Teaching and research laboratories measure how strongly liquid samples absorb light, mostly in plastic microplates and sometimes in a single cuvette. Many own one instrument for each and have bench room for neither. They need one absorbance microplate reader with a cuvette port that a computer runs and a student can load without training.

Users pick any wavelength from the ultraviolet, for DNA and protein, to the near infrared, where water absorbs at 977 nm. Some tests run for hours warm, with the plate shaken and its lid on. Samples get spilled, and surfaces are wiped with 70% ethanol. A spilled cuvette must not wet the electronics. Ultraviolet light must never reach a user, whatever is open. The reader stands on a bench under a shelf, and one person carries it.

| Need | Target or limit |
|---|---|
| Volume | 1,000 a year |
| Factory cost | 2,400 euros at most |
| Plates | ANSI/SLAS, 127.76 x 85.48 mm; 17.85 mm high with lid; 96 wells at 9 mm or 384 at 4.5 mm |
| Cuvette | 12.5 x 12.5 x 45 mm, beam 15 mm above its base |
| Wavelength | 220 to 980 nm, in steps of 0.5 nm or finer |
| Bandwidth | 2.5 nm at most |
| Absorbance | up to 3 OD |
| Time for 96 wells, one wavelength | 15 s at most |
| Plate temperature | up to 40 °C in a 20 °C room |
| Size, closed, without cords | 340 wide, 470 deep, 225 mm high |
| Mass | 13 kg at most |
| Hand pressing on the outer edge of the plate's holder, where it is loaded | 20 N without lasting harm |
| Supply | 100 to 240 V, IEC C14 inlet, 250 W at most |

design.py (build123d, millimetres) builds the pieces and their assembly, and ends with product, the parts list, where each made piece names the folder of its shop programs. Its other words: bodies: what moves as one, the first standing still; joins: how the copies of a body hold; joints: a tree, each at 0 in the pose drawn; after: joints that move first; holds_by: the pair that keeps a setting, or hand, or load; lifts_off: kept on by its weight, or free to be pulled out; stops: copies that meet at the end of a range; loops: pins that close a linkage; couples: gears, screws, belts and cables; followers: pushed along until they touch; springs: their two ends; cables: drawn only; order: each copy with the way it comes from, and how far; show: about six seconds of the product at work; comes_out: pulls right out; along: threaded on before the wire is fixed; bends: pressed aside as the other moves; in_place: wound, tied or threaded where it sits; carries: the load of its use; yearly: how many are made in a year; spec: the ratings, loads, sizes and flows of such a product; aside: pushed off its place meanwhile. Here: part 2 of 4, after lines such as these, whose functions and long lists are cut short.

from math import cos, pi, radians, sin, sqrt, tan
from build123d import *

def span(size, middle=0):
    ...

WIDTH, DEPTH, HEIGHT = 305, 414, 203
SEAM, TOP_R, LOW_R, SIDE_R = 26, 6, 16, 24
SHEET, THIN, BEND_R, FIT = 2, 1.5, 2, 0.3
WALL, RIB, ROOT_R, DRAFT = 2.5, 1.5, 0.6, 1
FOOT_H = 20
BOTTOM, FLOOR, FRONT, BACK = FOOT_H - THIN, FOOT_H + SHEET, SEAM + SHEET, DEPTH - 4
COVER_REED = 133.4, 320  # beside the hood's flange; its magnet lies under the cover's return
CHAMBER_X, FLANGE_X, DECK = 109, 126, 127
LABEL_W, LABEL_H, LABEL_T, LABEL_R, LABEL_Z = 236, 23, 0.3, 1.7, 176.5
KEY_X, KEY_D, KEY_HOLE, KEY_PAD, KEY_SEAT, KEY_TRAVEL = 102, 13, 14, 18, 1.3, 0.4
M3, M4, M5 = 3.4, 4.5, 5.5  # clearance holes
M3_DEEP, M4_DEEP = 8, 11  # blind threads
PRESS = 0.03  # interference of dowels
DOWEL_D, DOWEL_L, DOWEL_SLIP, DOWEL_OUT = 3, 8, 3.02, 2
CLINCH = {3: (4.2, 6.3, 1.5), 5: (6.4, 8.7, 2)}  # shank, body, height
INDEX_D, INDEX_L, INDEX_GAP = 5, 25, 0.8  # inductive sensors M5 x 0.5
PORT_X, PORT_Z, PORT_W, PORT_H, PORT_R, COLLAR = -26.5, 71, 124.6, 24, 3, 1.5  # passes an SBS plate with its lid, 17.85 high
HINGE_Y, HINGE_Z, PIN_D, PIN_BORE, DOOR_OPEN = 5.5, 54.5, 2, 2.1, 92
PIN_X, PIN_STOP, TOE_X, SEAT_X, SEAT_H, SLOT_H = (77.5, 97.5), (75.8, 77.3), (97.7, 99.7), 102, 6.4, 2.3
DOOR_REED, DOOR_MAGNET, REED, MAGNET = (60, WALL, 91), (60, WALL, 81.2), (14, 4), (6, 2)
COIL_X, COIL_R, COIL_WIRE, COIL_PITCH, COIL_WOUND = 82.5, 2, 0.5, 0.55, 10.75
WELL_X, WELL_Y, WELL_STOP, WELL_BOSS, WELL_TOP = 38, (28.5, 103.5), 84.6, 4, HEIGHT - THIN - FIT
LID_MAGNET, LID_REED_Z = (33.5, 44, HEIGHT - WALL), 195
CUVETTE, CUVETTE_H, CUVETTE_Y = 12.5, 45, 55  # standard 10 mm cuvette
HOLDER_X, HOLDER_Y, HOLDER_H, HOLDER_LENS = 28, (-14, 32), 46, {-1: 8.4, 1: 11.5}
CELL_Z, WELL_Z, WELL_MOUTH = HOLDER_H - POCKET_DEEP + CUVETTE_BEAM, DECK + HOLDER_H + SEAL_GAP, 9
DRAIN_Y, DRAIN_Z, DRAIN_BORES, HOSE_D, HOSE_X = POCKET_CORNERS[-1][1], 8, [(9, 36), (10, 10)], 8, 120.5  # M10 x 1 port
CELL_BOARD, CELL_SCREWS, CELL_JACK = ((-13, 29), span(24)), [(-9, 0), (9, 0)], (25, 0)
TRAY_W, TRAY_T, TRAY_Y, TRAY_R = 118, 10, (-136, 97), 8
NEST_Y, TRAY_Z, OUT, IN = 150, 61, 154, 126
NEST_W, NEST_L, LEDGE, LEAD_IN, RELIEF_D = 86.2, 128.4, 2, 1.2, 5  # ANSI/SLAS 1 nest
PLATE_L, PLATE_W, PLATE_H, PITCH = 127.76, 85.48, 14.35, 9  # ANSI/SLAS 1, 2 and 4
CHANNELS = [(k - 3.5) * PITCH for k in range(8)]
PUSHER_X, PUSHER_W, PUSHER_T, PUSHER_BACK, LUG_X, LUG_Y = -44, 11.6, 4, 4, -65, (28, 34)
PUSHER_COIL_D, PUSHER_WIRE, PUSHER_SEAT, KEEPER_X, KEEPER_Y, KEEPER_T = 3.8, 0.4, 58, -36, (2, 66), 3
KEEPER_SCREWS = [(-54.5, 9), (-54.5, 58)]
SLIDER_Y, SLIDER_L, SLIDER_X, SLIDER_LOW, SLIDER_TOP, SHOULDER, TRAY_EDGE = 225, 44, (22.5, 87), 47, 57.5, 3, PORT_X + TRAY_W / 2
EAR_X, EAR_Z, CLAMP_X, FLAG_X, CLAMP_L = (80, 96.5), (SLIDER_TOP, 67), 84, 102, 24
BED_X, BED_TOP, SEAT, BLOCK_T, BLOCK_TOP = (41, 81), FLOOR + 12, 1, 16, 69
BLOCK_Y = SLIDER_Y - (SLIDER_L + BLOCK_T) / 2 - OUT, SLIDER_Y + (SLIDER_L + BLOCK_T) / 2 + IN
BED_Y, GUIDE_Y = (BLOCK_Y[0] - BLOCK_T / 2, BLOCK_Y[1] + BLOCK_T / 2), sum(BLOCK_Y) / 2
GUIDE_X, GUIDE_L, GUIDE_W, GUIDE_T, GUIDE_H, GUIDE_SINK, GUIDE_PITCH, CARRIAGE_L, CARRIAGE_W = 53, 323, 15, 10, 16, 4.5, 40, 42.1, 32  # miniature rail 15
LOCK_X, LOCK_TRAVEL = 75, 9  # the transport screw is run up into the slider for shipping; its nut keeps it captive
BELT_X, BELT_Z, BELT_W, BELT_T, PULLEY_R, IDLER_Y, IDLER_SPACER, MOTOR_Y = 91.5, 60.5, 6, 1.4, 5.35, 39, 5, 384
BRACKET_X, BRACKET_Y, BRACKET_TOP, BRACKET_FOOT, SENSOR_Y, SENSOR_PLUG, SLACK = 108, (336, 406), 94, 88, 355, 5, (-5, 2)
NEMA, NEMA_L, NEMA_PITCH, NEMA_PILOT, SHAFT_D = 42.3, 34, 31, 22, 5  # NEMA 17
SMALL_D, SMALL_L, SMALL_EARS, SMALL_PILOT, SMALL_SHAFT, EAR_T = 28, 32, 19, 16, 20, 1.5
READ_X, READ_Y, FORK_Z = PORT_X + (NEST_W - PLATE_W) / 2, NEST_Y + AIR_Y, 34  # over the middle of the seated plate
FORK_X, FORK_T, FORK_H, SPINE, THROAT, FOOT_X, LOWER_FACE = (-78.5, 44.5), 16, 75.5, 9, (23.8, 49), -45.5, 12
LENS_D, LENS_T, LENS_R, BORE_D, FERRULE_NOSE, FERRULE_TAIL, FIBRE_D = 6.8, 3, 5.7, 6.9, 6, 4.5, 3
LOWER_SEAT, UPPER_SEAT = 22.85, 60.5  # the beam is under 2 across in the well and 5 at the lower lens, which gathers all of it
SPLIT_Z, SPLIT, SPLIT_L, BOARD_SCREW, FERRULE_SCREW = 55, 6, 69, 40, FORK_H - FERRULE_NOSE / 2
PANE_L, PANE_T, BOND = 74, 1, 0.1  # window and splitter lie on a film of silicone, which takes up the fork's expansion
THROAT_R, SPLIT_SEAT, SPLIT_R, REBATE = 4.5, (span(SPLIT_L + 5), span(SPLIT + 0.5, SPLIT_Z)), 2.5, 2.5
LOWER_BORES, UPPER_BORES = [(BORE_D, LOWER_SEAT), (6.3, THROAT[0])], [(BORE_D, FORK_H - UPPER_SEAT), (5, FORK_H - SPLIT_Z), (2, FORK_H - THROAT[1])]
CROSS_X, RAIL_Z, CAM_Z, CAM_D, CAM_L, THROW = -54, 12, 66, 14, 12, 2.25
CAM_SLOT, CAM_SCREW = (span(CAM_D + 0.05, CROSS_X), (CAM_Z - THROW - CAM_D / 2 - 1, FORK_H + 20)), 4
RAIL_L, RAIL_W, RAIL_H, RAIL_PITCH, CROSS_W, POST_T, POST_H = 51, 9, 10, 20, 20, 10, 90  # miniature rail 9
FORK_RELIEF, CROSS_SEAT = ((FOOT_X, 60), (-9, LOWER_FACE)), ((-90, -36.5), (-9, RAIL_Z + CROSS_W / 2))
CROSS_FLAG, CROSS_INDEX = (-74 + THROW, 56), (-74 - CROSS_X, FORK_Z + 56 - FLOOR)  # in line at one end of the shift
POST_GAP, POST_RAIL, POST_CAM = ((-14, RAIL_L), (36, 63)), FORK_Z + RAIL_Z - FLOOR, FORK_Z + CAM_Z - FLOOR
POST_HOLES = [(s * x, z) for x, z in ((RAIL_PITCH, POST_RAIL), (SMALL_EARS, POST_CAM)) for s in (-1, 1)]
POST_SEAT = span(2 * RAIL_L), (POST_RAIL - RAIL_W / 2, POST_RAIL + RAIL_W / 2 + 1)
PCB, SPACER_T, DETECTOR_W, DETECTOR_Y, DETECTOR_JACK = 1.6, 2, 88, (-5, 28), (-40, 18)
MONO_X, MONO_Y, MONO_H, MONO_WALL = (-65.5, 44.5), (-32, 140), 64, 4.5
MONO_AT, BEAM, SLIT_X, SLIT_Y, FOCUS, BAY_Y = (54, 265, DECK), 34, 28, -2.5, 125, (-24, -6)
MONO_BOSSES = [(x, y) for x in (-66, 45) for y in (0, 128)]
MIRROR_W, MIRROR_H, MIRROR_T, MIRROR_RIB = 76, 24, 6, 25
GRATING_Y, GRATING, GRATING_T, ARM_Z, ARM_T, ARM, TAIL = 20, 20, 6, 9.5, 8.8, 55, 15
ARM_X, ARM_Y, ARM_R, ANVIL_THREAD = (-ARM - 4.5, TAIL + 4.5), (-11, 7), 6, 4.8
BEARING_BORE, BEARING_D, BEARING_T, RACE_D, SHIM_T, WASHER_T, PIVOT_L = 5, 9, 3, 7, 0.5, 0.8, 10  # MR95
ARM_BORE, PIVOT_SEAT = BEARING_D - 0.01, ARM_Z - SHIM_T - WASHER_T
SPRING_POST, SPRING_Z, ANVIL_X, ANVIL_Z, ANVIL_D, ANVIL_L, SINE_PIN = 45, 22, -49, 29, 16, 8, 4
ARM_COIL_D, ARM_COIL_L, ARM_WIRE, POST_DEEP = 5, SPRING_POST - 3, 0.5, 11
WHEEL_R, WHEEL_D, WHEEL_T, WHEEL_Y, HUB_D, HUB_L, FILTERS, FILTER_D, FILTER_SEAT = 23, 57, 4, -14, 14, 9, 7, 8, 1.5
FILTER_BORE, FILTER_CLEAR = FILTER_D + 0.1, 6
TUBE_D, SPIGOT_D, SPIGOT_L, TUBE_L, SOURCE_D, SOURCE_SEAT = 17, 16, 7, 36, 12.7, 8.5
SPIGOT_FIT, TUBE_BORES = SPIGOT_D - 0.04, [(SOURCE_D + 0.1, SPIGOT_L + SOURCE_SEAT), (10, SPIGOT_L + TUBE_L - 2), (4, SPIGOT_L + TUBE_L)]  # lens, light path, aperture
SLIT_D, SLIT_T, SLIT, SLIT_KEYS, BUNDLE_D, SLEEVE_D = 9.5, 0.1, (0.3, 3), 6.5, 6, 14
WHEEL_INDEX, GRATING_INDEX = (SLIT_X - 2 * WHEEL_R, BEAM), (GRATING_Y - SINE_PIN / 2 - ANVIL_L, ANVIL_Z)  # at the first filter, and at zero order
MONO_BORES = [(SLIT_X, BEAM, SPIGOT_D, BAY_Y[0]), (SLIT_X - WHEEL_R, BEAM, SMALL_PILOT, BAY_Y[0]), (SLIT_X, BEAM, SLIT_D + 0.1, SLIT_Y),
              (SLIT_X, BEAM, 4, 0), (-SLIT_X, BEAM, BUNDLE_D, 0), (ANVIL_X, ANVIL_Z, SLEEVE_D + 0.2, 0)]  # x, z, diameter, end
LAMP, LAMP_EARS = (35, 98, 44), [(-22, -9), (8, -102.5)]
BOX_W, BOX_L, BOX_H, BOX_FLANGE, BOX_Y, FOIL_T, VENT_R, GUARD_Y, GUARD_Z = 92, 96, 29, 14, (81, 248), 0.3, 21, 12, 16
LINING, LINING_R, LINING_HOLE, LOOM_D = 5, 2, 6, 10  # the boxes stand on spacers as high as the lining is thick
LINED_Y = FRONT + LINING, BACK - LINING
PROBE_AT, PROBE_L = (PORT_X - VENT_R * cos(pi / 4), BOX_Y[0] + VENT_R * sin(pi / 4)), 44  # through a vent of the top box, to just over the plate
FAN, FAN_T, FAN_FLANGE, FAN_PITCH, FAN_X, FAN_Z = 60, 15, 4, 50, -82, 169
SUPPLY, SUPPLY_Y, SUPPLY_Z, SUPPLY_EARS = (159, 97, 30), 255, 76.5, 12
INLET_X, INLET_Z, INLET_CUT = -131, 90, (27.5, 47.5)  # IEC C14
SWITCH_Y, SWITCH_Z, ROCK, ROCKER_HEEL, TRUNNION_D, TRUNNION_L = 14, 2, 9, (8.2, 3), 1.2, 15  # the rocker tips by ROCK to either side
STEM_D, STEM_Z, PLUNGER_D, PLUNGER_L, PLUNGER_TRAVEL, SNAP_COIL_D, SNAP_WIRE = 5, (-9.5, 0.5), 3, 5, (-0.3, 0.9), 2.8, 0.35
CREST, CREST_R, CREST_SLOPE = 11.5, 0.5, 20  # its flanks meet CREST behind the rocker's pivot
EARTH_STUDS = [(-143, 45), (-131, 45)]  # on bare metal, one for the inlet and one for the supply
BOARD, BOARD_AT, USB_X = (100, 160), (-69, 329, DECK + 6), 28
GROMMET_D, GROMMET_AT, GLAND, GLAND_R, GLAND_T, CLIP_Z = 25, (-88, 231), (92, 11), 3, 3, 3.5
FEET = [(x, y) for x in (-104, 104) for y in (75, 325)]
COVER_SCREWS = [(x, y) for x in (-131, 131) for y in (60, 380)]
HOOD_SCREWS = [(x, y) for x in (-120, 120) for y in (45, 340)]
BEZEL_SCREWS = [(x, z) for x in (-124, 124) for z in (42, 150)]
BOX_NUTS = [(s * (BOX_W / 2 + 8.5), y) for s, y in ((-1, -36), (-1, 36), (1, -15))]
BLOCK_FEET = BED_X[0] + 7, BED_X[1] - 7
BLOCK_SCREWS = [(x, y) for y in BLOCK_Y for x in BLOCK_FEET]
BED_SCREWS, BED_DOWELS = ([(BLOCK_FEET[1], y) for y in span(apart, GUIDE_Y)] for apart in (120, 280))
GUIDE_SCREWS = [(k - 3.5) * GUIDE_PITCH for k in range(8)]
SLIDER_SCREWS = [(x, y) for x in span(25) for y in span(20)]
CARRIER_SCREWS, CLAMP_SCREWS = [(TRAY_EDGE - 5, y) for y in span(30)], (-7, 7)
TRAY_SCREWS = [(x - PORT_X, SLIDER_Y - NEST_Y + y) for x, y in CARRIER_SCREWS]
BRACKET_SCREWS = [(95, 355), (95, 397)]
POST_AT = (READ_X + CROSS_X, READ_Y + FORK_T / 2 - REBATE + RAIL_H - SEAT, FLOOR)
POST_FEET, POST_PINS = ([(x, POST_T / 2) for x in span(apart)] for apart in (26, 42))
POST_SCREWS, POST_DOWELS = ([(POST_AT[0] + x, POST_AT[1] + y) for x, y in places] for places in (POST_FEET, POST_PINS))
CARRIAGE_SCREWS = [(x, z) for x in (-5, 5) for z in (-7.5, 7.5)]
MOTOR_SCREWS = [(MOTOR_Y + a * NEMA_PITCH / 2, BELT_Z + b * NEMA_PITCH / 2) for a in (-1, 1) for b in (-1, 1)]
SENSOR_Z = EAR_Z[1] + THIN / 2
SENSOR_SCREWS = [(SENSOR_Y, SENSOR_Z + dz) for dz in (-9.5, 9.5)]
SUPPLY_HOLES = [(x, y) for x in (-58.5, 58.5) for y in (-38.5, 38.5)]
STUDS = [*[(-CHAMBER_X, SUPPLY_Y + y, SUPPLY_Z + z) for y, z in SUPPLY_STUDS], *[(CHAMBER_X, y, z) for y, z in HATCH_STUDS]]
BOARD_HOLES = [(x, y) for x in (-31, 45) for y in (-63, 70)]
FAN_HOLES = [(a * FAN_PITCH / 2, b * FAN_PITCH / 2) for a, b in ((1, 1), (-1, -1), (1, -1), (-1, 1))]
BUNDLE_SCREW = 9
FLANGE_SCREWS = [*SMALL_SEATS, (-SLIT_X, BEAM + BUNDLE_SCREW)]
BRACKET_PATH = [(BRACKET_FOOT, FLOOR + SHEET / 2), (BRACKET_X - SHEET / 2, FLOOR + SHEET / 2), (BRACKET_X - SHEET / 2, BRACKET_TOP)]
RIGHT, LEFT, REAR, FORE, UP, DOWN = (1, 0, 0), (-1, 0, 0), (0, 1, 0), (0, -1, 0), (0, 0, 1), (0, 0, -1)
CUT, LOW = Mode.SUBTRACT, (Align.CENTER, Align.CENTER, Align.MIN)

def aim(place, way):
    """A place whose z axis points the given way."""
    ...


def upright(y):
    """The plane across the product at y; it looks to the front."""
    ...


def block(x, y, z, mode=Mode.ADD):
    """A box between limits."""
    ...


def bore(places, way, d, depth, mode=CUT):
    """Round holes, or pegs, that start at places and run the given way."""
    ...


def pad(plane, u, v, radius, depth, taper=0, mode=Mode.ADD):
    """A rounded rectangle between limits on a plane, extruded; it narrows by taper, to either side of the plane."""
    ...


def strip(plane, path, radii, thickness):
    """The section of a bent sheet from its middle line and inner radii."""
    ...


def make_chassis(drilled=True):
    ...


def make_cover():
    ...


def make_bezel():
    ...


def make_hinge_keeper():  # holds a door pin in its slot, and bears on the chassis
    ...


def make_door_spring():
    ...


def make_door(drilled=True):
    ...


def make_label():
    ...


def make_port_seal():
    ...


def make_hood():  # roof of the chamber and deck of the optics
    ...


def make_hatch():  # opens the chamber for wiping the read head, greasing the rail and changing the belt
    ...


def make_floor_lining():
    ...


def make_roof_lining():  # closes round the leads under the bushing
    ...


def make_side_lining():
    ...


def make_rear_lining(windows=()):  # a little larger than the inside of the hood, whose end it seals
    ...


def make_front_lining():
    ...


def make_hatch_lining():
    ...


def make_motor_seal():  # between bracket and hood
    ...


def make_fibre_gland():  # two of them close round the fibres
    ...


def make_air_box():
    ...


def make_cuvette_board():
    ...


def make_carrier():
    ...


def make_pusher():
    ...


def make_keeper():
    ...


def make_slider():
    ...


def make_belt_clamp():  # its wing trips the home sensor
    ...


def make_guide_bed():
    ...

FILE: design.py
def make_end_block():
    with BuildPart() as stop:
        block(BED_X, span(BLOCK_T), (BED_TOP, BLOCK_TOP))
        bore([(x, 0, BED_TOP) for x in BLOCK_FEET], UP, 4, M4_DEEP)
        bore([(BED_X[1], IDLER_Y - BLOCK_Y[0], BELT_Z)], LEFT, 4, M4_DEEP)
    return stop.part


def make_motor_bracket():
    with BuildPart() as bracket:
        extrude(strip(upright(BRACKET_Y[1]), BRACKET_PATH, [BEND_R], SHEET), amount=BRACKET_Y[1] - BRACKET_Y[0], dir=FORE)
        for places, d in (([(MOTOR_Y, BELT_Z)], NEMA_PILOT + 0.4), (MOTOR_SCREWS, M3), (SENSOR_SCREWS, CLINCH[3][0]), ([(SENSOR_Y, SENSOR_Z)], SENSOR_PLUG + 0.5)):
            bore([(BRACKET_X, y, z) for y, z in places], LEFT, d, SHEET)
        bore([(x, y, FLOOR) for x, y in BRACKET_SCREWS], UP, CLINCH[3][0], SHEET)
    return bracket.part


# ---- Read head

def make_read_fork():
    front, back = span(FORK_T)
    with BuildPart() as fork:
        block(FORK_X, (front, back), (0, FORK_H))
        pad(upright(back), (FORK_X[0] + SPINE, FORK_X[1] + 20), THROAT, THROAT_R, FORK_T, mode=CUT)
        pad(upright(back), *FORK_RELIEF, SPLIT_R, FORK_T, mode=CUT)
        pad(upright(back), *CROSS_SEAT, SPLIT_R, REBATE, mode=CUT)  # its upper edge lies on the carriage
        pad(upright(front), *SPLIT_SEAT, SPLIT_R, front - SPLIT / 2 - BOND, mode=CUT)
        pad(upright(back), *CAM_SLOT, THROAT_R, back, mode=CUT)
        for start, way, sizes in ((0, UP, LOWER_BORES), (FORK_H, DOWN, UPPER_BORES)):
            for d, depth in sizes:
                bore([(x, 0, start) for x in CHANNELS], way, d, depth)
        bore([(x, back, FERRULE_SCREW) for x in CHANNELS], FORE, 3, back)
        bore([(s * BOARD_SCREW, 0, LOWER_FACE) for s in (-1, 1)], UP, 3, M3_DEEP)
        bore([(s * BOARD_SCREW, front, SPLIT_Z) for s in (-1, 1)], REAR, 3, M3_DEEP)
        bore([(CROSS_X + x, front, RAIL_Z + z) for x, z in CARRIAGE_SCREWS], REAR, M3, FORK_T)
        bore([(CROSS_FLAG[0], front, CROSS_FLAG[1])], REAR, DOWEL_D - PRESS, FORK_T)
    return fork.part


def make_cross_post():
    with BuildPart() as post:
        block(span(RAIL_L), (0, POST_T), (0, POST_H))
        pad(upright(POST_T), *POST_GAP, THROAT_R, POST_T, mode=CUT)
        block(POST_SEAT[0], (0, SEAT), POST_SEAT[1], CUT)  # the rail lies on its lower edge
        bore([(0, 0, POST_CAM)], REAR, SMALL_PILOT, POST_T)
        bore([(CROSS_INDEX[0], 0, CROSS_INDEX[1])], REAR, INDEX_D, POST_T)
        bore([(x, 0, z) for x, z in POST_HOLES], REAR, 3, POST_T)
        bore([(x, y, 0) for x, y in POST_FEET], UP, 4, M4_DEEP)
        bore([(x, y, 0) for x, y in POST_PINS], UP, DOWEL_D - PRESS, DOWEL_L)
    return post.part


def make_eccentric():
    with BuildPart() as cam:
        Cylinder(CAM_D / 2, CAM_L, align=LOW)
        bore([(0, -THROW, 0)], UP, SHAFT_D, CAM_L)
        bore([(0, CAM_D / 2, CAM_SCREW)], FORE, 3, CAM_D / 2 + THROW)
    return cam.part


def make_detector_board():
    with BuildPart() as board:
        pad(Plane.XY, span(DETECTOR_W), DETECTOR_Y, 0, PCB)
        bore([(s * BOARD_SCREW, 0, 0) for s in (-1, 1)], UP, 3.2, PCB)
    return board.part


def make_control_board():
    with BuildPart() as board:
        Box(*BOARD, PCB, align=LOW)
        bore([(x, y, 0) for x, y in BOARD_HOLES], UP, 3.2, PCB)
    return board.part


# ---- Monochromator

def housing_casting(stock):
    """The tub as cast, with so much stock on its rim, base and pivot seat."""
    rim, lean, floor = Plane.XY.offset(MONO_H + stock), (MONO_H + stock) * sin(radians(DRAFT)), Plane.XY.offset(MONO_WALL)
    inside = MONO_X[0] + MONO_WALL - lean, MONO_X[1] - MONO_WALL + lean
    with BuildPart() as tub:
        pad(rim, (MONO_X[0] - lean, MONO_X[1] + lean), (MONO_Y[0] - 0.8 - lean, MONO_Y[1] + lean), 6, -MONO_H - 2 * stock, DRAFT)
        with Locations(*[(x, y, -stock) for x, y in MONO_BOSSES]):
            Cone(5, 5 + lean, MONO_H + 2 * stock, align=LOW)
        for near, far in (BAY_Y, (0, MONO_Y[1] - MONO_WALL)):
            pad(rim, inside, (near - lean, far + lean), 4, MONO_WALL - MONO_H - stock, DRAFT, CUT)
        fillet(tub.edges().filter_by_position(Axis.Z, MONO_WALL - 0.1, MONO_WALL + 0.1), 2)
        for s in (-1, 1):
            pad(floor, span(6.5, s * MIRROR_RIB), (SLIT_Y + FOCUS - 1, MONO_Y[1] - 1), 2, BEAM + MIRROR_H / 2 - MONO_WALL, DRAFT)
        for place, radius, top in (((0, GRATING_Y), 7, PIVOT_SEAT + stock), ((TAIL, GRATING_Y + SPRING_POST), 4.5, ARM_Z + ARM_T)):
            with Locations((*place, MONO_WALL)):
                Cone(radius, radius - 0.5, top - MONO_WALL, align=LOW)
            fillet(tub.edges(Select.LAST).group_by(Axis.Z)[0], 2)
    return tub.part


def make_monochromator_housing():
    face = MONO_Y[0]
    with BuildPart() as housing:
        add(housing_casting(0))
        block(span(WIDTH), (face - 5, face), (0, MONO_H), CUT)
        block(span(2 * MIRROR_RIB + 8), (FOCUS - 10, SLIT_Y + FOCUS + MIRROR_T), (BEAM - MIRROR_H / 2, MONO_H), CUT)
        for x, z, d, end in MONO_BORES:
            bore([(x, face, z)], REAR, d, end - face)
        bore([(x, face, z) for x, z in FLANGE_SCREWS], REAR, 3, BAY_Y[0] - face)
        bore([(SLIT_X, face + SPIGOT_L / 2, BEAM)], RIGHT, 3, 20)
        for z, way in ((0, UP), (MONO_H, DOWN)):
            bore([(x, y, z) for x, y in MONO_BOSSES], way, 3, M3_DEEP)
        bore([(0, GRATING_Y, 0)], UP, 4, PIVOT_SEAT)
        bore([(WHEEL_INDEX[0], face, WHEEL_INDEX[1])], REAR, INDEX_D, BAY_Y[0] - face + 1)
        bore([(ANVIL_X, *GRATING_INDEX)], LEFT, INDEX_D, INDEX_L)
        bore([(TAIL, GRATING_Y + SPRING_POST, ARM_Z + ARM_T)], DOWN, 3 - PRESS, POST_DEEP)
    return housing.part


def make_monochromator_lid():
    with BuildPart() as lid:
        pad(Plane.XY, (MONO_X[0] - 6, MONO_X[1] + 6), (MONO_Y[0], MONO_Y[1] + 1), 4, THIN)
        bore([(x, y, 0) for x, y in MONO_BOSSES], UP, M3, THIN)
    return lid.part


def make_sine_arm():
    with BuildPart() as arm:
        pad(Plane.XY, ARM_X, ARM_Y, ARM_R, ARM_T)
        pad(Plane.XY.offset(ARM_T), span(GRATING), (ARM_Y[0], -GRATING_T), 2, BEAM + GRATING / 2 - ARM_Z - ARM_T)
        for x, d in ((0, ARM_BORE), (-ARM, SINE_PIN - PRESS), (TAIL, 3 - PRESS)):
            bore([(x, 0, 0)], UP, d, ARM_T)
    return arm.part


def make_anvil():
    with BuildPart() as anvil:
        Cylinder(ANVIL_D / 2, ANVIL_L, align=LOW)
        bore([(0, 0, 0)], UP, 3, ANVIL_THREAD)
    return anvil.part


def make_filter_wheel():
    with BuildPart() as wheel:
        Cylinder(WHEEL_D / 2, WHEEL_T, align=LOW)
        bore([(0, 0, 0)], DOWN, HUB_D, HUB_L, Mode.ADD)
        with Locations((0, 0, WHEEL_T)):
            Hole(SHAFT_D / 2)
            with PolarLocations(WHEEL_R, FILTERS):
                CounterBoreHole(FILTER_CLEAR / 2, FILTER_BORE / 2, WHEEL_T - FILTER_SEAT)
        bore([(-WHEEL_R, 0, 0)], UP, DOWEL_D - PRESS, WHEEL_T)  # for the index pin
        bore([(0, 0, -HUB_L / 2)], FORE, 3, HUB_D / 2)
    return wheel.part


def make_lens_tube():
    with BuildPart() as tube:
        Cylinder(TUBE_D / 2, TUBE_L, align=LOW)
        bore([(0, 0, TUBE_L)], UP, SPIGOT_FIT, SPIGOT_L, Mode.ADD)
        for d, depth in TUBE_BORES:
            bore([(0, 0, TUBE_L + SPIGOT_L)], DOWN, d, depth)
    return tube.part


def make_slit():  # 0.3 wide for a band of 2 nm
    with BuildPart() as slit:
        with BuildSketch():
            Circle(SLIT_D / 2)
            Rectangle(*SLIT, mode=CUT)
            with GridLocations(SLIT_KEYS, 0, 2, 1):
                Circle(0.5, mode=CUT)  # a two-pin mandrel holds it upright while its glue sets
        extrude(amount=SLIT_T)
    return slit.part


def make_round(d, length, hole=0):
    """Pins, spacers, washers, coil springs and round optics, from z = 0 up."""
    with BuildPart() as piece:
        Cylinder(d / 2, length, align=LOW)
        if hole:
            Hole(hole / 2)
    return piece.part


def make_pusher_spring():
    return make_round(PUSHER_COIL_D, PUSHER_SEAT - LUG_Y[1], PUSHER_COIL_D - 2 * PUSHER_WIRE)


def make_arm_spring():
    return make_round(ARM_COIL_D, ARM_COIL_L, ARM_COIL_D - 2 * ARM_WIRE)


# ---- Bought parts

HEADS = {"ISO7045": {3: (5.6, 2.4), 4: (8, 3.1), 5: (9.5, 3.7)}, "ISO4762": {3: (5.5, 3), 4: (7, 4)}, "ISO7380": {3: (5.7, 1.65), 4: (7.6, 2.2)}}


def make_screw(kind, d, length):
    with BuildPart() as screw:
        bore([(0, 0, 0)], DOWN, d, length, Mode.ADD)
        high = 0
        if kind in HEADS:
            across, high = HEADS[kind][d]
            Cylinder(across / 2, high, align=LOW)
            fillet(screw.edges().group_by(Axis.Z)[-1], high * (0.1 if kind == "ISO4762" else 0.7))
        with BuildSketch(Plane.XY.offset(high)):
            if kind == "ISO7045":
                Rectangle(d * 0.8, d / 5)
                Rectangle(d / 5, d * 0.8)
            else:
                RegularPolygon(d * 0.33, 6)
        extrude(amount=-d / 3, mode=CUT)
    return screw.part


def make_nut(d, flats, high):
    with BuildPart() as nut:
        with BuildSketch():
            RegularPolygon(flats / 2, 6, major_radius=False)
            Circle(d / 2, mode=CUT)
        extrude(amount=high)
    return nut.part


def make_turned(steps, hole=0):
    """A stepped round part from (diameter, from, to)."""
    with BuildPart() as piece:
        for d, low, high in steps:
            bore([(0, 0, low)], UP, d, high - low, Mode.ADD)
        if hole:
            Hole(hole / 2)
    return piece.part


def make_clinch(d):
    shank, body, high = CLINCH[d]
    return make_turned([(shank, -0.9, 0), (body, 0, high)], d)


def make_foot():
    with BuildPart() as foot:
        Cone(10.5, 12.5, FOOT_H, align=LOW)
        bore([(0, 0, 0)], UP, 11, FOOT_H - 5.6)
        Hole(5.3 / 2)
    return foot.part


def make_grommet():
    with BuildPart() as bushing:
        add(make_turned([(GROMMET_D + 4, -1.5, 0), (GROMMET_D, 0, SHEET), (GROMMET_D + 0.8, SHEET, SHEET + 1), (GROMMET_D - 0.4, SHEET + 1, 5)], GROMMET_D - 2))
        with PolarLocations(GROMMET_D / 2, 8):
            Box(4, 1.5, 5, align=LOW, mode=CUT)
    return bushing.part


def make_cable_clip():
    with BuildPart() as clip:
        block(span(15), span(15), (0, 1))
        block(span(8), span(6), (0, 2 * CLIP_Z))
        block(span(6), span(6), (1, 2 * CLIP_Z - 1), CUT)
    return clip.part


def make_key_pad():
    with BuildPart() as key:
        Cylinder(KEY_PAD / 2, KEY_SEAT - LABEL_T, align=LOW)
        bore([(0, 0, KEY_TRAVEL)], UP, KEY_D + 0.2, 1)
    return key.part


def make_drawer_motor():
    with BuildPart() as motor:
        block(span(NEMA), span(NEMA), (-NEMA_L, 0))
        chamfer(motor.edges().filter_by(Axis.Z), 4.5)
        Cylinder(NEMA_PILOT / 2, 2, align=LOW)
        bore([(0, 0, 2)], DOWN, SHAFT_D + 0.2, 9)
        with GridLocations(NEMA_PITCH, NEMA_PITCH, 2, 2):
            Hole(1.5, 4.5)
    return motor.part


def make_drawer_shaft():
    with BuildPart() as shaft:
        bore([(0, 0, -6.8)], UP, SHAFT_D, 30.8, Mode.ADD)
        block((2, 3), span(SHAFT_D), (5, 24), CUT)
    return shaft.part


def make_pulley():  # GT2, 20 teeth, drawn at their roots
    with BuildPart() as pulley:
        add(make_turned([(16, 0, 8), (2 * PULLEY_R, 8, 15), (16, 15, 16)], SHAFT_D))
        for way in (RIGHT, REAR):
            bore([(0, 0, 3.5)], way, 3, M3_DEEP)
    return pulley.part


def make_belt():  # GT2, drawn over its teeth
    with BuildPart() as belt:
        with BuildSketch(Plane.YZ):
            with Locations(((IDLER_Y + MOTOR_Y) / 2, BELT_Z)):
                SlotCenterToCenter(MOTOR_Y - IDLER_Y, 2 * (PULLEY_R + BELT_T))
                SlotCenterToCenter(MOTOR_Y - IDLER_Y, 2 * PULLEY_R, mode=CUT)
        extrude(amount=BELT_W / 2, both=True)
    return belt.part


def make_home_sensor():
    with BuildPart() as sensor:
        block((-2.5, 0), span(6), span(25))
        block((-9, 0), span(6), span(12))
        block((-9, -2.5), span(6), span(3.5), CUT)
        bore([(0, 0, 0)], RIGHT, SENSOR_PLUG, 4, Mode.ADD)
        bore([(0, 0, z - SENSOR_Z) for _, z in SENSOR_SCREWS], LEFT, 3.2, 2.5)
    return sensor.part


def make_small_motor(nose, nose_length, shaft, deep):
    with BuildPart() as motor:
        with BuildSketch():
            SlotCenterToCenter(2 * SMALL_EARS, 7)
            with Locations((-SMALL_EARS, 0), (SMALL_EARS, 0)):
                Circle(1.6, mode=CUT)
        extrude(amount=-EAR_T)
        add(make_turned([(SMALL_D, -SMALL_L, 0), (nose, 0, nose_length)]))
        bore([(0, 0, -deep)], UP, shaft + 0.2, deep + nose_length)
    return motor.part


def make_rail(length, wide, high, sink, holes):
    with BuildPart() as rail:
        block(span(length), span(wide), (0, high))
        for s in (-1, 1):
            block(span(length), (s * (wide / 2 - 0.8), s * wide / 2), (high - 3, high - 1.5), CUT)
        with Locations(*[(x, 0, high) for x in holes]):
            CounterBoreHole(1.75, 3, sink)
    return rail.part


def make_carriage(length, wide, z, rail_wide, rail_high, holes, deep):
    with BuildPart() as carriage:
        block(span(length), span(wide), z)
        block(span(length), span(rail_wide + 0.1), (0, rail_high + 0.05), CUT)
        for s in (-1, 1):
            block(span(length), (s * (rail_wide / 2 - 0.75), s * wide / 2), (rail_high - 2.95, rail_high - 1.55))
        bore([(x, y, z[1]) for x, y in holes], DOWN, 3, deep)
    return carriage.part


def make_hose_barb():
    with BuildPart() as barb:
        add(make_nut(4, 14, 5))
        add(make_turned([(10, -8, 0), (6, 5, 9)]))
        with Locations(*[(0, 0, z) for z in range(9, 25, 4)]):
            Cone(3.5, 2.9, 4, align=LOW)
        bore([(0, 0, -8)], UP, 4, 33)
    return barb.part


def make_lens(d, thick):
    with BuildPart() as lens:
        Cylinder(d / 2, thick * 0.6, align=LOW)
        with BuildSketch(Plane.XZ):
            with BuildLine():
                ThreePointArc((d / 2, thick * 0.6), (d / 4, thick * 0.905), (0, thick))
                Polyline((0, thick), (0, thick * 0.6), (d / 2, thick * 0.6))
            make_face()
        revolve()
    return lens.part


def make_biconvex(seat):
    """A lens that lies on the edge of a bore of that size."""
    middle = LENS_T / 2 - LENS_R + sqrt(LENS_R ** 2 - seat ** 2 / 4)
    with BuildPart() as lens:
        Cylinder(LENS_D / 2, 3 * LENS_T)
        for s in (-1, 1):
            with Locations((0, 0, middle + s * (LENS_R - LENS_T / 2))):
                Sphere(LENS_R, mode=Mode.INTERSECT)
    return lens.part


def make_slab(x, y, z):
    with BuildPart() as slab:
        block(x, y, z)
    return slab.part


def make_mirror():
    with BuildPart() as mirror:
        block(span(MIRROR_W), (-5, MIRROR_T), span(MIRROR_H))
        with Locations((0, -2 * FOCUS, 0)):
            Sphere(2 * FOCUS, mode=CUT)
    return mirror.part


def make_bundle_end():
    with BuildPart() as end:
        bore([(0, SLIT_Y - MONO_Y[0], 0)], FORE, BUNDLE_D - 0.02, 42, Mode.ADD)
        pad(Plane.XZ, span(8), (-4, BUNDLE_SCREW + 4), 3, EAR_T)
        bore([(0, 0, BUNDLE_SCREW)], FORE, 3.2, EAR_T)
    return end.part


def make_lamp():
    with BuildPart() as lamp:
        block(span(LAMP[0]), (-LAMP[1], 0), (0, LAMP[2]))
        bore([(0, 0, LAMP[2] / 2)], FORE, 12, 2)  # window
        for x, y in LAMP_EARS:
            pad(Plane.XY, span(12, x), span(12, y), 2, EAR_T)
        bore([(x, y, 0) for x, y in LAMP_EARS], UP, 3.2, EAR_T)
    return lamp.part


def make_foil_heater():
    with BuildPart() as foil:
        block(span(BOX_W - 8), span(BOX_L - 4), (-FOIL_T, 0))
        block(span(FAN + 2), span(FAN + 2), (-FOIL_T, 0), CUT)
    return foil.part


def make_tab(hole, wide, long, high):
    """A part that is screwed down by a tab: cut-out, thermistor, ring terminal."""
    with BuildPart() as part:
        block((-wide / 2, wide / 2 + 1), span(wide), (0, 1))
        block((wide / 2 + 1, long), span(wide * 0.7), (0, high))
        Hole(hole / 2)
    return part.part


def make_fan_frame():
    with BuildPart() as frame:
        with BuildSketch(Plane.XY, Plane.XY.offset(FAN_T - FAN_FLANGE)):
            RectangleRounded(FAN, FAN, 4)
        extrude(amount=FAN_FLANGE)
        Cylinder(FAN / 2 - 0.2, FAN_T, align=LOW)
        Hole(28.5)
        with PolarLocations(22, 3):
            Box(15, 3.8, 3, align=LOW)
        Cylinder(15.5, 3, align=LOW)
        for d, mode in ((8, Mode.ADD), (4.3, CUT)):  # closed corners, for screws right through
            bore([(x, y, 0) for x, y in FAN_HOLES], UP, d, FAN_T, mode)
    return frame.part


def make_fan_rotor():
    with BuildPart() as rotor:
        bore([(0, 0, 3.4)], UP, 31, FAN_T - 4, Mode.ADD)
        with Locations((0, 0, 9)):
            with PolarLocations(19.5, 7):
                Box(14, 1, 13, rotation=(45, 0, 0))
    return rotor.part


def make_supply():
    long, wide, high = SUPPLY
    with BuildPart() as supply:
        block((-long / 2, long / 2 - 17), span(wide), (0, high))
        block(span(long), span(wide), (0, 1.5))
        block((long / 2 - 17, long / 2 - 2), span(68), (0, 17))  # seven terminals
        bore([(long / 2 - 9, 9.5 * k, 17) for k in range(-3, 4)], UP, 6.5, 2.5, Mode.ADD)
        bore([(x, y, 0) for x, y in SUPPLY_HOLES], UP, 3, 3)
    return supply.part


def make_inlet():  # the switch's contacts are left out
    ledge = SWITCH_Z - ROCKER_HEEL[0] * sin(radians(ROCK)) - ROCKER_HEEL[1] * cos(radians(ROCK))
    peak, valley = SWITCH_Z - CREST, SWITCH_Z - CREST - STEM_D * tan(radians(CREST_SLOPE))
    with BuildPart() as inlet:
        pad(Plane.XY, span(31), span(51.5), 2, 3)
        pad(Plane.XY, span(INLET_CUT[0] - 0.4), span(INLET_CUT[1] - 0.4), 2.3, -24)
        with BuildSketch(Plane.XY.offset(3)):
            Polygon((-12.3, -21.8), (12.3, -21.8), (12.3, -10.2), (7.3, -5.2), (-7.3, -5.2), (-12.3, -10.2), align=None)
        extrude(amount=-16.5, mode=CUT)
        for x, y, tip in ((-7, -15.5, -1.5), (7, -15.5, -1.5), (0, -11.5, 1.5)):  # the earth pin makes first
            block(span(2, x), span(4, y), (-14, tip))
        for x, y in ((-4, SWITCH_Y), (4, SWITCH_Y), (0, -11.5)):
            block(span(0.8, x), span(4.8, y), (-32, -24))
        block(span(19.2), span(13, SWITCH_Y), (ledge, 3), CUT)  # its floor stops the rocker
        bore([(0, SWITCH_Y - TRUNNION_L / 2 - FIT, SWITCH_Z)], REAR, TRUNNION_D + 0.1, TRUNNION_L + 2 * FIT)
        with BuildSketch(upright(SWITCH_Y)) as room:  # for the stem, with the crest that the plunger snaps over
            Polygon((-STEM_D, 0), (-STEM_D, valley), (0, peak), (STEM_D, valley), (STEM_D, 0), align=None)
            fillet(room.vertices().sort_by(Axis.X)[2], CREST_R)
        extrude(amount=STEM_D / 2 + 0.5, both=True, mode=CUT)
        block(span(23), span(7, 0.3), (3, 3.5))  # fuse drawer
        with BuildSketch(Plane.XZ):  # snaps
            Polygon((-14.3, -SHEET - 0.1), (-13.2, -9), (13.2, -9), (14.3, -SHEET - 0.1), align=None)
        extrude(amount=4, both=True)
    return inlet.part


def make_rocker():
    with BuildPart() as rocker:
        with BuildSketch(Plane.XZ):
            Polygon((-8.8, 3.2), *[(s * ROCKER_HEEL[0], -ROCKER_HEEL[1]) for s in (-1, 1)], (8.8, 3.2), (0, 1.8), align=None)
        extrude(amount=6.3, both=True)
        Cylinder(TRUNNION_D / 2, TRUNNION_L, rotation=(90, 0, 0))
        bore([(0, 0, 0)], DOWN, STEM_D, -STEM_Z[0], Mode.ADD)
        bore([(0, 0, STEM_Z[0])], UP, PLUNGER_D + 0.1, STEM_Z[1] - STEM_Z[0])  # for spring and plunger
    return rocker.part


def make_switch_plunger():
    with BuildPart() as plunger:
        Cylinder(PLUNGER_D / 2, PLUNGER_L, align=LOW)
        Sphere(PLUNGER_D / 2)
    return plunger.part


def make_microplate():
    with BuildPart() as plate:
        pad(Plane.XY, span(PLATE_L), span(PLATE_W), 3.2, 2.41)
        pad(Plane.XY, span(124), span(81.7), 2, PLATE_H)
        pad(Plane.XY, span(121.6), span(79.3), 1, 2.5, mode=CUT)
        with Locations((0, 0, PLATE_H)):
            with GridLocations(PITCH, PITCH, 12, 8):
                Hole(3.3, 10.8)
    return plate.part


def make_cuvette():
    with BuildPart() as cuvette:
        Box(CUVETTE, CUVETTE, CUVETTE_H, align=LOW)
        chamfer(cuvette.edges().group_by(Axis.Z)[0], 0.4)
        block(span(10), span(10), (1.5, CUVETTE_H), CUT)
    return cuvette.part


# ---- Frames of the groups

TRAY, SLIDE, HEAD = Pos(PORT_X, NEST_Y, TRAY_Z), Pos(0, SLIDER_Y, 0), Pos(READ_X, READ_Y, FORK_Z)
MONO, HOLDER = Pos(*MONO_AT), Pos(0, CUVETTE_Y, DECK)
TURNTABLE = MONO * Pos(0, GRATING_Y, ARM_Z)
WHEEL = MONO * Pos(SLIT_X - WHEEL_R, WHEEL_Y, BEAM) * Rot(-90, 0, 0)
WHEEL_MOTOR = MONO * Pos(SLIT_X - WHEEL_R, MONO_Y[0], BEAM) * Rot(-90, 0, 90)
SINE_MOTOR = MONO * Pos(ANVIL_X, MONO_Y[0], ANVIL_Z) * Rot(-90, 0, 90)
ANVIL_BACK = GRATING_Y - SINE_PIN / 2 - ANVIL_L - MONO_Y[0]  # from the motor's flange
GUIDE, RAIL = Pos(GUIDE_X, GUIDE_Y, BED_TOP - SEAT) * Rot(0, 0, 90), Pos(POST_AT[0], POST_AT[1] + SEAT, FORK_Z + RAIL_Z) * Rot(90, 0, 0)
CROSS_MOTOR = Pos(POST_AT[0], POST_AT[1] + POST_T, FORK_Z + CAM_Z) * Rot(90, 0, 0)
CAM = CROSS_MOTOR * Pos(0, THROW, POST_T + 1)
DETECTORS = [HEAD * Pos(0, 0, LOWER_FACE - SPACER_T) * Rot(180, 0, 0), HEAD * Pos(0, -FORK_T / 2 - SPACER_T, SPLIT_Z) * Rot(90, 0, 0)]
DRIVE = Plane((BRACKET_X, MOTOR_Y, BELT_Z), UP, LEFT).location
PULLEY = DRIVE * Pos(0, 0, BRACKET_X - BELT_X - 11.5)
IDLER = aim((BED_X[1] + IDLER_SPACER, IDLER_Y, BELT_Z), RIGHT)
CELL, BARB = HOLDER * Plane((HOLDER_X + SPACER_T, 0, CELL_Z), REAR, RIGHT).location, HOLDER * aim((HOLDER_X, DRAIN_Y, DRAIN_Z), RIGHT)
DETECTOR_FEET = [*[place * Pos(s * BOARD_SCREW) for place in DETECTORS for s in (-1, 1)], *[CELL * Pos(x, y) for x, y in CELL_SCREWS]]
INDEXES = [aim((POST_AT[0] + CROSS_INDEX[0], READ_Y + FORK_T / 2 + DOWEL_OUT + INDEX_GAP, FLOOR + CROSS_INDEX[1]), REAR),
           MONO * aim((WHEEL_INDEX[0], WHEEL_Y + WHEEL_T - DOWEL_L - INDEX_GAP, WHEEL_INDEX[1]), FORE), MONO * aim((ANVIL_X - ANVIL_D / 2 - INDEX_GAP, *GRATING_INDEX), LEFT)]
FLAGS = [HEAD * aim((CROSS_FLAG[0], FORK_T / 2 + DOWEL_OUT, CROSS_FLAG[1]), FORE), WHEEL * Pos(-WHEEL_R, 0, WHEEL_T - DOWEL_L)]
REEDS = [Plane(DOOR_REED, RIGHT, REAR).location,
         Pos(WELL_X, LID_MAGNET[1], WELL_TOP) * Rot(0, DRAFT, 0) * Plane((0, 0, LID_REED_Z - WELL_TOP), REAR, RIGHT).location, Pos(*COVER_REED, FLOOR)]
MAGNETS = [Plane(DOOR_MAGNET, RIGHT, REAR).location, Plane(LID_MAGNET, REAR, DOWN).location, Plane((*COVER_REED, BOTTOM), RIGHT, DOWN).location]
BOXES = [*[Pos(PORT_X, y, FLOOR + LINING) for y in BOX_Y], Pos(PORT_X, BOX_Y[0], DECK - SHEET - LINING) * Rot(180, 0, 0)]
LEAD_ENDS = 1, -1, -1  # of each box, the end toward the read head
CUT_OUTS, THERMISTORS = ([box * Plane((-BOX_W / 2, s * end * GUARD_Y, GUARD_Z), (0, end, 0), LEFT).location for box, end in zip(BOXES, LEAD_ENDS)] for s in (1, -1))

PROBE, CLIP = Pos(*PROBE_AT, DECK + CLINCH[5][2]), Plane((POST_AT[0], POST_AT[1] + POST_T, FLOOR + 16), UP, REAR).location
FANS = [BOXES[0] * Pos(0, 0, BOX_H - THIN) * Rot(180, 0, 90), Pos(FAN_X, BACK, FAN_Z) * Rot(90, 0, 0)]
POWER = Plane((-CHAMBER_X - 2 * SHEET, SUPPLY_Y, SUPPLY_Z), REAR, LEFT).location
PANELS = [aim(place, (place[0], 0, 0)) for place in STUDS]
INLET = Pos(INLET_X, BACK + SHEET, INLET_Z) * Rot(90, 180, 0)
ROCKER = INLET * Pos(0, SWITCH_Y, SWITCH_Z) * Rot(0, -ROCK, 0)
EARTHS = [Pos(x, BACK, z) * Rot(90, 0, 0) for x, z in EARTH_STUDS]
KEY = Pos(KEY_X, KEY_SEAT, LABEL_Z) * Rot(90, 0, 0)

if __name__ == "__main__":
    pan = {n: make_screw("ISO7045", 3, n) for n in (4, 6, 8, 10)}
    cap = {n: make_screw("ISO4762", 3, n) for n in (8, 12, 16)}
    pan4, cap4 = {n: make_screw("ISO7045", 4, n) for n in (10, 20)}, {n: make_screw("ISO4762", 4, n) for n in (20, 25, 35)}
    pan5, button, button4 = make_screw("ISO7045", 5, 10), make_screw("ISO7380", 3, 10), make_screw("ISO7380", 4, 25)
    grub4, grub5 = make_screw("ISO4026", 3, 4), make_screw("ISO4026", 3, 5)
    clinch3, clinch5, nut3, nut4, lock_nut = make_clinch(3), make_clinch(5), make_nut(3, 5.5, 2.4), make_nut(4, 7, 3.2), make_nut(4, 7, 5)
    stud3, stud4, washer3, washer4, ring_terminal = make_round(3, 8), make_round(4, 12), make_round(6, 0.4, 3.2), make_round(8, 0.5, 4.3), make_tab(4.3, 9, 16, 4)
    foot, air_box, foil, fan, rotor = make_foot(), make_air_box(), make_foil_heater(), make_fan_frame(), make_fan_rotor()
    cut_out, thermistor, index = make_tab(3.2, 10, 18, 4.5), make_tab(3.2, 7, 14, 3), make_round(INDEX_D, INDEX_L)
    reed, magnet = (make_slab(span(long), span(thick), (0, thick)) for long, thick in (REED, MAGNET))
    end_block, hinge_keeper, detector, dowel = make_end_block(), make_hinge_keeper(), make_detector_board(), make_round(DOWEL_D, DOWEL_L)
    lens, glass = make_lens(LENS_D, LENS_T), make_round(FILTER_D, 2)
    ferrule = make_turned([(BORE_D - 0.02, -FERRULE_NOSE, 0), (8.5, 0, 1.5), (4.5, 1.5, FERRULE_TAIL)])  # its collar sets the focus
    small, small_shaft = make_small_motor(SMALL_PILOT - 0.04, 2, SHAFT_D, 5), make_turned([(SHAFT_D, -4.8, SMALL_SHAFT)])
    lower_lens, upper_lens = make_biconvex(LOWER_BORES[1][0]), make_biconvex(UPPER_BORES[1][0])
    grommet, gland = make_grommet(), make_fibre_gland()
    inner_ring, outer_ring = make_round(RACE_D, BEARING_T, BEARING_BORE), make_round(BEARING_D, BEARING_T, RACE_D + 0.1)
    door_pin, lid_pin, spring_pin = make_round(PIN_D, PIN_X[1] - PIN_X[0]), make_round(PIN_D, 12), make_turned([(3, 0, 14.6), (5.5, 14.6, 16)])
    spacer, box_spacer, insert = make_round(6, SPACER_T, 3.2), make_round(6, LINING, 3.2), make_turned([(4, -6, 0)], 3)
    short_post, tall_post = make_round(4.2, 8, 3), make_round(4.2, 14, 3)
    assembly = Compound(children=[
        Pos() * make_chassis(),  # Chassis-1
        *[Pos(x, y, FLOOR) * clinch5 for x, y in FEET],  # Foot nut
        *[Pos(x, y, 0) * foot for x, y in FEET],  # Foot
        *[aim((x, y, FOOT_H - 5.6), DOWN) * pan5 for x, y in FEET],  # Foot screw
        Pos() * make_cover(),  # Cover-1
        *[Pos(x, y, FLOOR) * clinch3 for x, y in COVER_SCREWS],  # Cover nut
        *[aim((x, y, BOTTOM), DOWN) * washer3 for x, y in COVER_SCREWS],  # Cover washer
        *[aim((x, y, BOTTOM - 0.4), DOWN) * pan[6] for x, y in COVER_SCREWS],  # Cover screw
        Pos() * make_bezel(),  # Bezel-1
        *[aim((x, SEAM, z), REAR) * insert for x, z in BEZEL_SCREWS],  # Insert
        *[aim((x, FRONT, z), REAR) * pan[8] for x, z in BEZEL_SCREWS],  # Bezel screw
        Pos(0, LABEL_T, LABEL_Z) * Rot(90, 0, 0) * make_label(),  # Label-1
        KEY * make_key_pad(),  # Key pad-1
        KEY * Pos(0, 0, 2 * KEY_TRAVEL) * make_round(KEY_D, 0.9),  # Eject key-1
        Pos() * make_door(),  # Door-1
        *[aim((s * PIN_X[1], HINGE_Y, HINGE_Z), (-s, 0, 0)) * door_pin for s in (-1, 1)],  # Door pin
        *[Pos(0, 0, HINGE_Z) * Rot(0, turn, 0) * Pos(0, 0, -SHEET / 2) * hinge_keeper for turn in (180, 0)],  # Hinge keeper
        *[place * reed for place in REEDS],  # Reed switch
        *[place * magnet for place in MAGNETS],  # Magnet
        Pos(COIL_X, HINGE_Y, HINGE_Z) * make_door_spring(),  # Door spring-1
        Pos(PORT_X, SEAM, PORT_Z) * Rot(90, 0, 0) * make_port_seal(),  # Port seal-1
        *[place * grommet for place in (aim((KEY_X, SEAM, LABEL_Z), REAR), Pos(*GROMMET_AT, DECK - SHEET))],  # Grommet
        Pos() * make_hood(),  # Hood-1
        *[Pos(x, y, FLOOR + SHEET) * clinch3 for x, y in HOOD_SCREWS],  # Hood nut
        *[aim((x, y, FOOT_H), DOWN) * pan[6] for x, y in HOOD_SCREWS],  # Hood screw
        *[Pos(READ_X, READ_Y, DECK) * Rot(0, 0, turn) * Pos(0, GLAND[1] / 2) * gland for turn in (0, 180)],  # Fibre gland
        Plane.YZ.offset(CHAMBER_X + SHEET).location * make_hatch(),  # Hatch-1
        *[place * stud3 for place in PANELS],  # Panel stud
        *[place * Pos(0, 0, 2 * SHEET) * nut3 for place in PANELS],  # Panel nut
        Pos(0, 0, FLOOR) * make_floor_lining(),  # Floor lining-1
        Pos(0, 0, DECK - SHEET - LINING) * make_roof_lining(),  # Roof lining-1
        Plane.YZ.offset(-CHAMBER_X).location * make_side_lining(),  # Side lining-1
        upright(LINED_Y[0]).location * make_front_lining(),  # Front lining-1
        upright(BACK).location * make_rear_lining(),  # Rear lining-1
        Plane.YZ.offset(CHAMBER_X + SHEET - LINING).location * make_hatch_lining(),  # Hatch lining-1
        CLIP * make_cable_clip(),  # Cable clip-1
        *[place * air_box for place in BOXES],  # Air box
        *[place * Pos(x, y, THIN) * clinch3 for place in BOXES for x, y in BOX_NUTS],  # Box nut
        *[place * Pos(x, y, -LINING) * box_spacer for place in BOXES for x, y in BOX_NUTS],  # Box spacer
        *[place * aim((x, y, -LINING - SHEET), DOWN) * pan[10] for place in BOXES for x, y in BOX_NUTS],  # Box screw
        *[place * Pos(0, 0, BOX_H - THIN) * foil for place in BOXES],  # Foil heater
        *[place * cut_out for place in CUT_OUTS],  # Thermal cut-out
        *[place * thermistor for place in THERMISTORS],  # Thermistor
        *[place * Pos(0, 0, 1) * pan[6] for place in CUT_OUTS + THERMISTORS],  # Tab screw
        *[place * aim((0, 0, -THIN), DOWN) * nut3 for place in CUT_OUTS + THERMISTORS],  # Tab nut
        Pos(*PROBE_AT, DECK) * clinch5,  # Probe nut-1
        PROBE * make_turned([(4, -PROBE_L, -6), (5, -6, 0), (8, 0, 5)]),  # Air probe-1
        *[place * fan for place in FANS],  # Fan
        *[place * rotor for place in FANS],  # Fan rotor
        *[place * aim((x, y, -wall), DOWN) * button4 for place, wall in zip(FANS, (THIN, SHEET)) for x, y in FAN_HOLES[:2]],  # Fan screw
        *[place * Pos(x, y, FAN_T) * lock_nut for place in FANS for x, y in FAN_HOLES[:2]],  # Fan nut
        TRAY * make_carrier(),  # Carrier-1
        TRAY * Pos(0, 0, KEEPER_T) * make_pusher(),  # Pusher-1
        TRAY * aim((PUSHER_X, LUG_Y[1], KEEPER_T + PUSHER_T / 2), REAR) * make_pusher_spring(),  # Pusher spring-1
        TRAY * make_keeper(),  # Keeper-1
        *[TRAY * Pos(x, y, TRAY_T) * button for x, y in KEEPER_SCREWS],  # Keeper screw
        TRAY * Pos((NEST_W - PLATE_W) / 2, PLATE_L / 2 - NEST_L, LEDGE) * Rot(0, 0, -90) * make_microplate(),  # Microplate-1
        SLIDE * make_slider(),  # Slider-1
        *[SLIDE * Pos(GUIDE_X + x, y, SLIDER_TOP) * cap[12] for x, y in SLIDER_SCREWS],  # Slider screw
        *[TRAY * Pos(x, y, TRAY_T) * cap4[20] for x, y in TRAY_SCREWS],  # Carrier screw
        SLIDE * Pos(0, 0, EAR_Z[1]) * make_belt_clamp(),  # Belt clamp-1
        *[SLIDE * Pos(CLAMP_X, y, EAR_Z[1] + THIN) * cap[8] for y in CLAMP_SCREWS],  # Clamp screw
        Pos() * make_guide_bed(),  # Guide bed-1
        *[aim((x, y, FOOT_H), DOWN) * pan4[10] for x, y in BED_SCREWS],  # Bed screw
        *[Pos(x, y, FLOOR - DOWEL_OUT) * dowel for x, y in BED_DOWELS + POST_DOWELS],  # Dowel
        GUIDE * make_rail(GUIDE_L, GUIDE_W, GUIDE_T, GUIDE_SINK, GUIDE_SCREWS),  # Guide rail-1
        GUIDE * Pos(SLIDER_Y - GUIDE_Y) * make_carriage(CARRIAGE_L, CARRIAGE_W, (4, GUIDE_H), GUIDE_W, GUIDE_T, [(y, x) for x, y in SLIDER_SCREWS], 4),  # Guide carriage-1
        *[GUIDE * Pos(x, 0, GUIDE_T - GUIDE_SINK) * cap[12] for x in GUIDE_SCREWS],  # Guide screw
        *[Pos(0, y, 0) * end_block for y in BLOCK_Y],  # End block
        *[aim((x, y, FOOT_H), DOWN) * pan4[20] for x, y in BLOCK_SCREWS],  # Block screw
        aim((LOCK_X, SLIDER_Y, FOOT_H - LOCK_TRAVEL), DOWN) * cap4[35],  # Transport screw-1
        Pos(LOCK_X, SLIDER_Y, BED_TOP) * nut4,  # Transport nut-1
        IDLER * Pos(0, 0, -IDLER_SPACER) * make_round(8, IDLER_SPACER, 4.3),  # Idler spacer-1
        IDLER * make_turned([(7, 0, 0.9), (6.4, 0.9, 10.1), (7, 10.1, 10.5)], 4.1),  # Idler hub-1
        IDLER * make_turned([(16, 1, 2), (2 * PULLEY_R, 2, 9), (16, 9, 10)], 6.5),  # Idler-1
        IDLER * Pos(0, 0, 10.5) * cap4[25],  # Idler screw-1
        Pos() * make_motor_bracket(),  # Motor bracket-1
        Plane.YZ.offset(BRACKET_X).location * make_motor_seal(),  # Motor seal-1
        *[Pos(x, y, FLOOR + SHEET) * clinch3 for x, y in BRACKET_SCREWS],  # Bracket nut
        *[aim((x, y, FOOT_H), DOWN) * pan[6] for x, y in BRACKET_SCREWS],  # Bracket screw
        DRIVE * make_drawer_motor(),  # Drawer motor-1
        DRIVE * make_drawer_shaft(),  # Drawer motor shaft-1
        *[aim((BRACKET_X - SHEET, y, z), LEFT) * pan[6] for y, z in MOTOR_SCREWS],  # Motor screw
        PULLEY * make_pulley(),  # Pulley-1
        *[PULLEY * aim((x, y, 3.5), (x, y, 0)) * grub5 for x, y in ((7, 0), (0, 7.5))],  # Pulley set screw
        Pos(BELT_X, 0, 0) * make_belt(),  # Belt-1
        *[aim((BRACKET_X, y, z), RIGHT) * clinch3 for y, z in SENSOR_SCREWS],  # Sensor nut
        Pos(BRACKET_X - SHEET, SENSOR_Y, SENSOR_Z) * make_home_sensor(),  # Home sensor-1
        *[aim((BRACKET_X - SHEET - 2.5, y, z), LEFT) * pan[6] for y, z in SENSOR_SCREWS],  # Sensor screw
        Pos(*POST_AT) * make_cross_post(),  # Cross post-1
        *[aim((x, y, FOOT_H), DOWN) * pan4[10] for x, y in POST_SCREWS],  # Post screw
        RAIL * make_rail(RAIL_L, RAIL_W, 6.5, 3.5, (-RAIL_PITCH, 0, RAIL_PITCH)),  # Cross rail-1
        RAIL * make_carriage(28.9, CROSS_W, (2, RAIL_H), RAIL_W, 6.5, CARRIAGE_SCREWS, 3),  # Cross carriage-1
        *[RAIL * Pos(s * RAIL_PITCH, 0, 3) * cap[8] for s in (-1, 1)],  # Rail screw
        CROSS_MOTOR * small,  # Cross motor-1
        CROSS_MOTOR * small_shaft,  # Cross motor shaft-1
        *[CROSS_MOTOR * aim((s * SMALL_EARS, 0, -EAR_T), DOWN) * pan[8] for s in (-1, 1)],  # Cross motor screw
        CAM * make_eccentric(),  # Eccentric-1
        CAM * aim((0, SHAFT_D / 2 - THROW + 5, CAM_SCREW), REAR) * grub5,  # Eccentric set screw-1
        HEAD * make_read_fork(),  # Read fork-1
        *[HEAD * aim((CROSS_X + x, -FORK_T / 2, RAIL_Z + z), FORE) * cap[16] for x, z in CARRIAGE_SCREWS],  # Fork screw
        *[HEAD * aim((x, 0, LOWER_SEAT), DOWN) * lower_lens for x in CHANNELS],  # Lower lens
        *[HEAD * Pos(x, 0, UPPER_SEAT) * upper_lens for x in CHANNELS],  # Upper lens
        *[HEAD * Pos(x, 0, FORK_H) * ferrule for x in CHANNELS],  # Fibre ferrule
        *[HEAD * aim((x, BORE_D / 2 + 4, FERRULE_SCREW), REAR) * grub4 for x in CHANNELS],  # Ferrule set screw
        HEAD * Pos(0, 0, SPLIT_Z) * make_slab(span(SPLIT_L), span(SPLIT), span(SPLIT)),  # Beam splitter-1
        HEAD * Pos(0, 0, THROAT[0] + BOND) * make_slab(span(PANE_L), span(FORK_T), (0, PANE_T)),  # Window-1
        *[place * detector for place in DETECTORS],  # Detector board
        CELL * make_cuvette_board(),  # Cuvette board-1
        *[place * Pos(0, 0, -SPACER_T) * spacer for place in DETECTOR_FEET],  # Board spacer
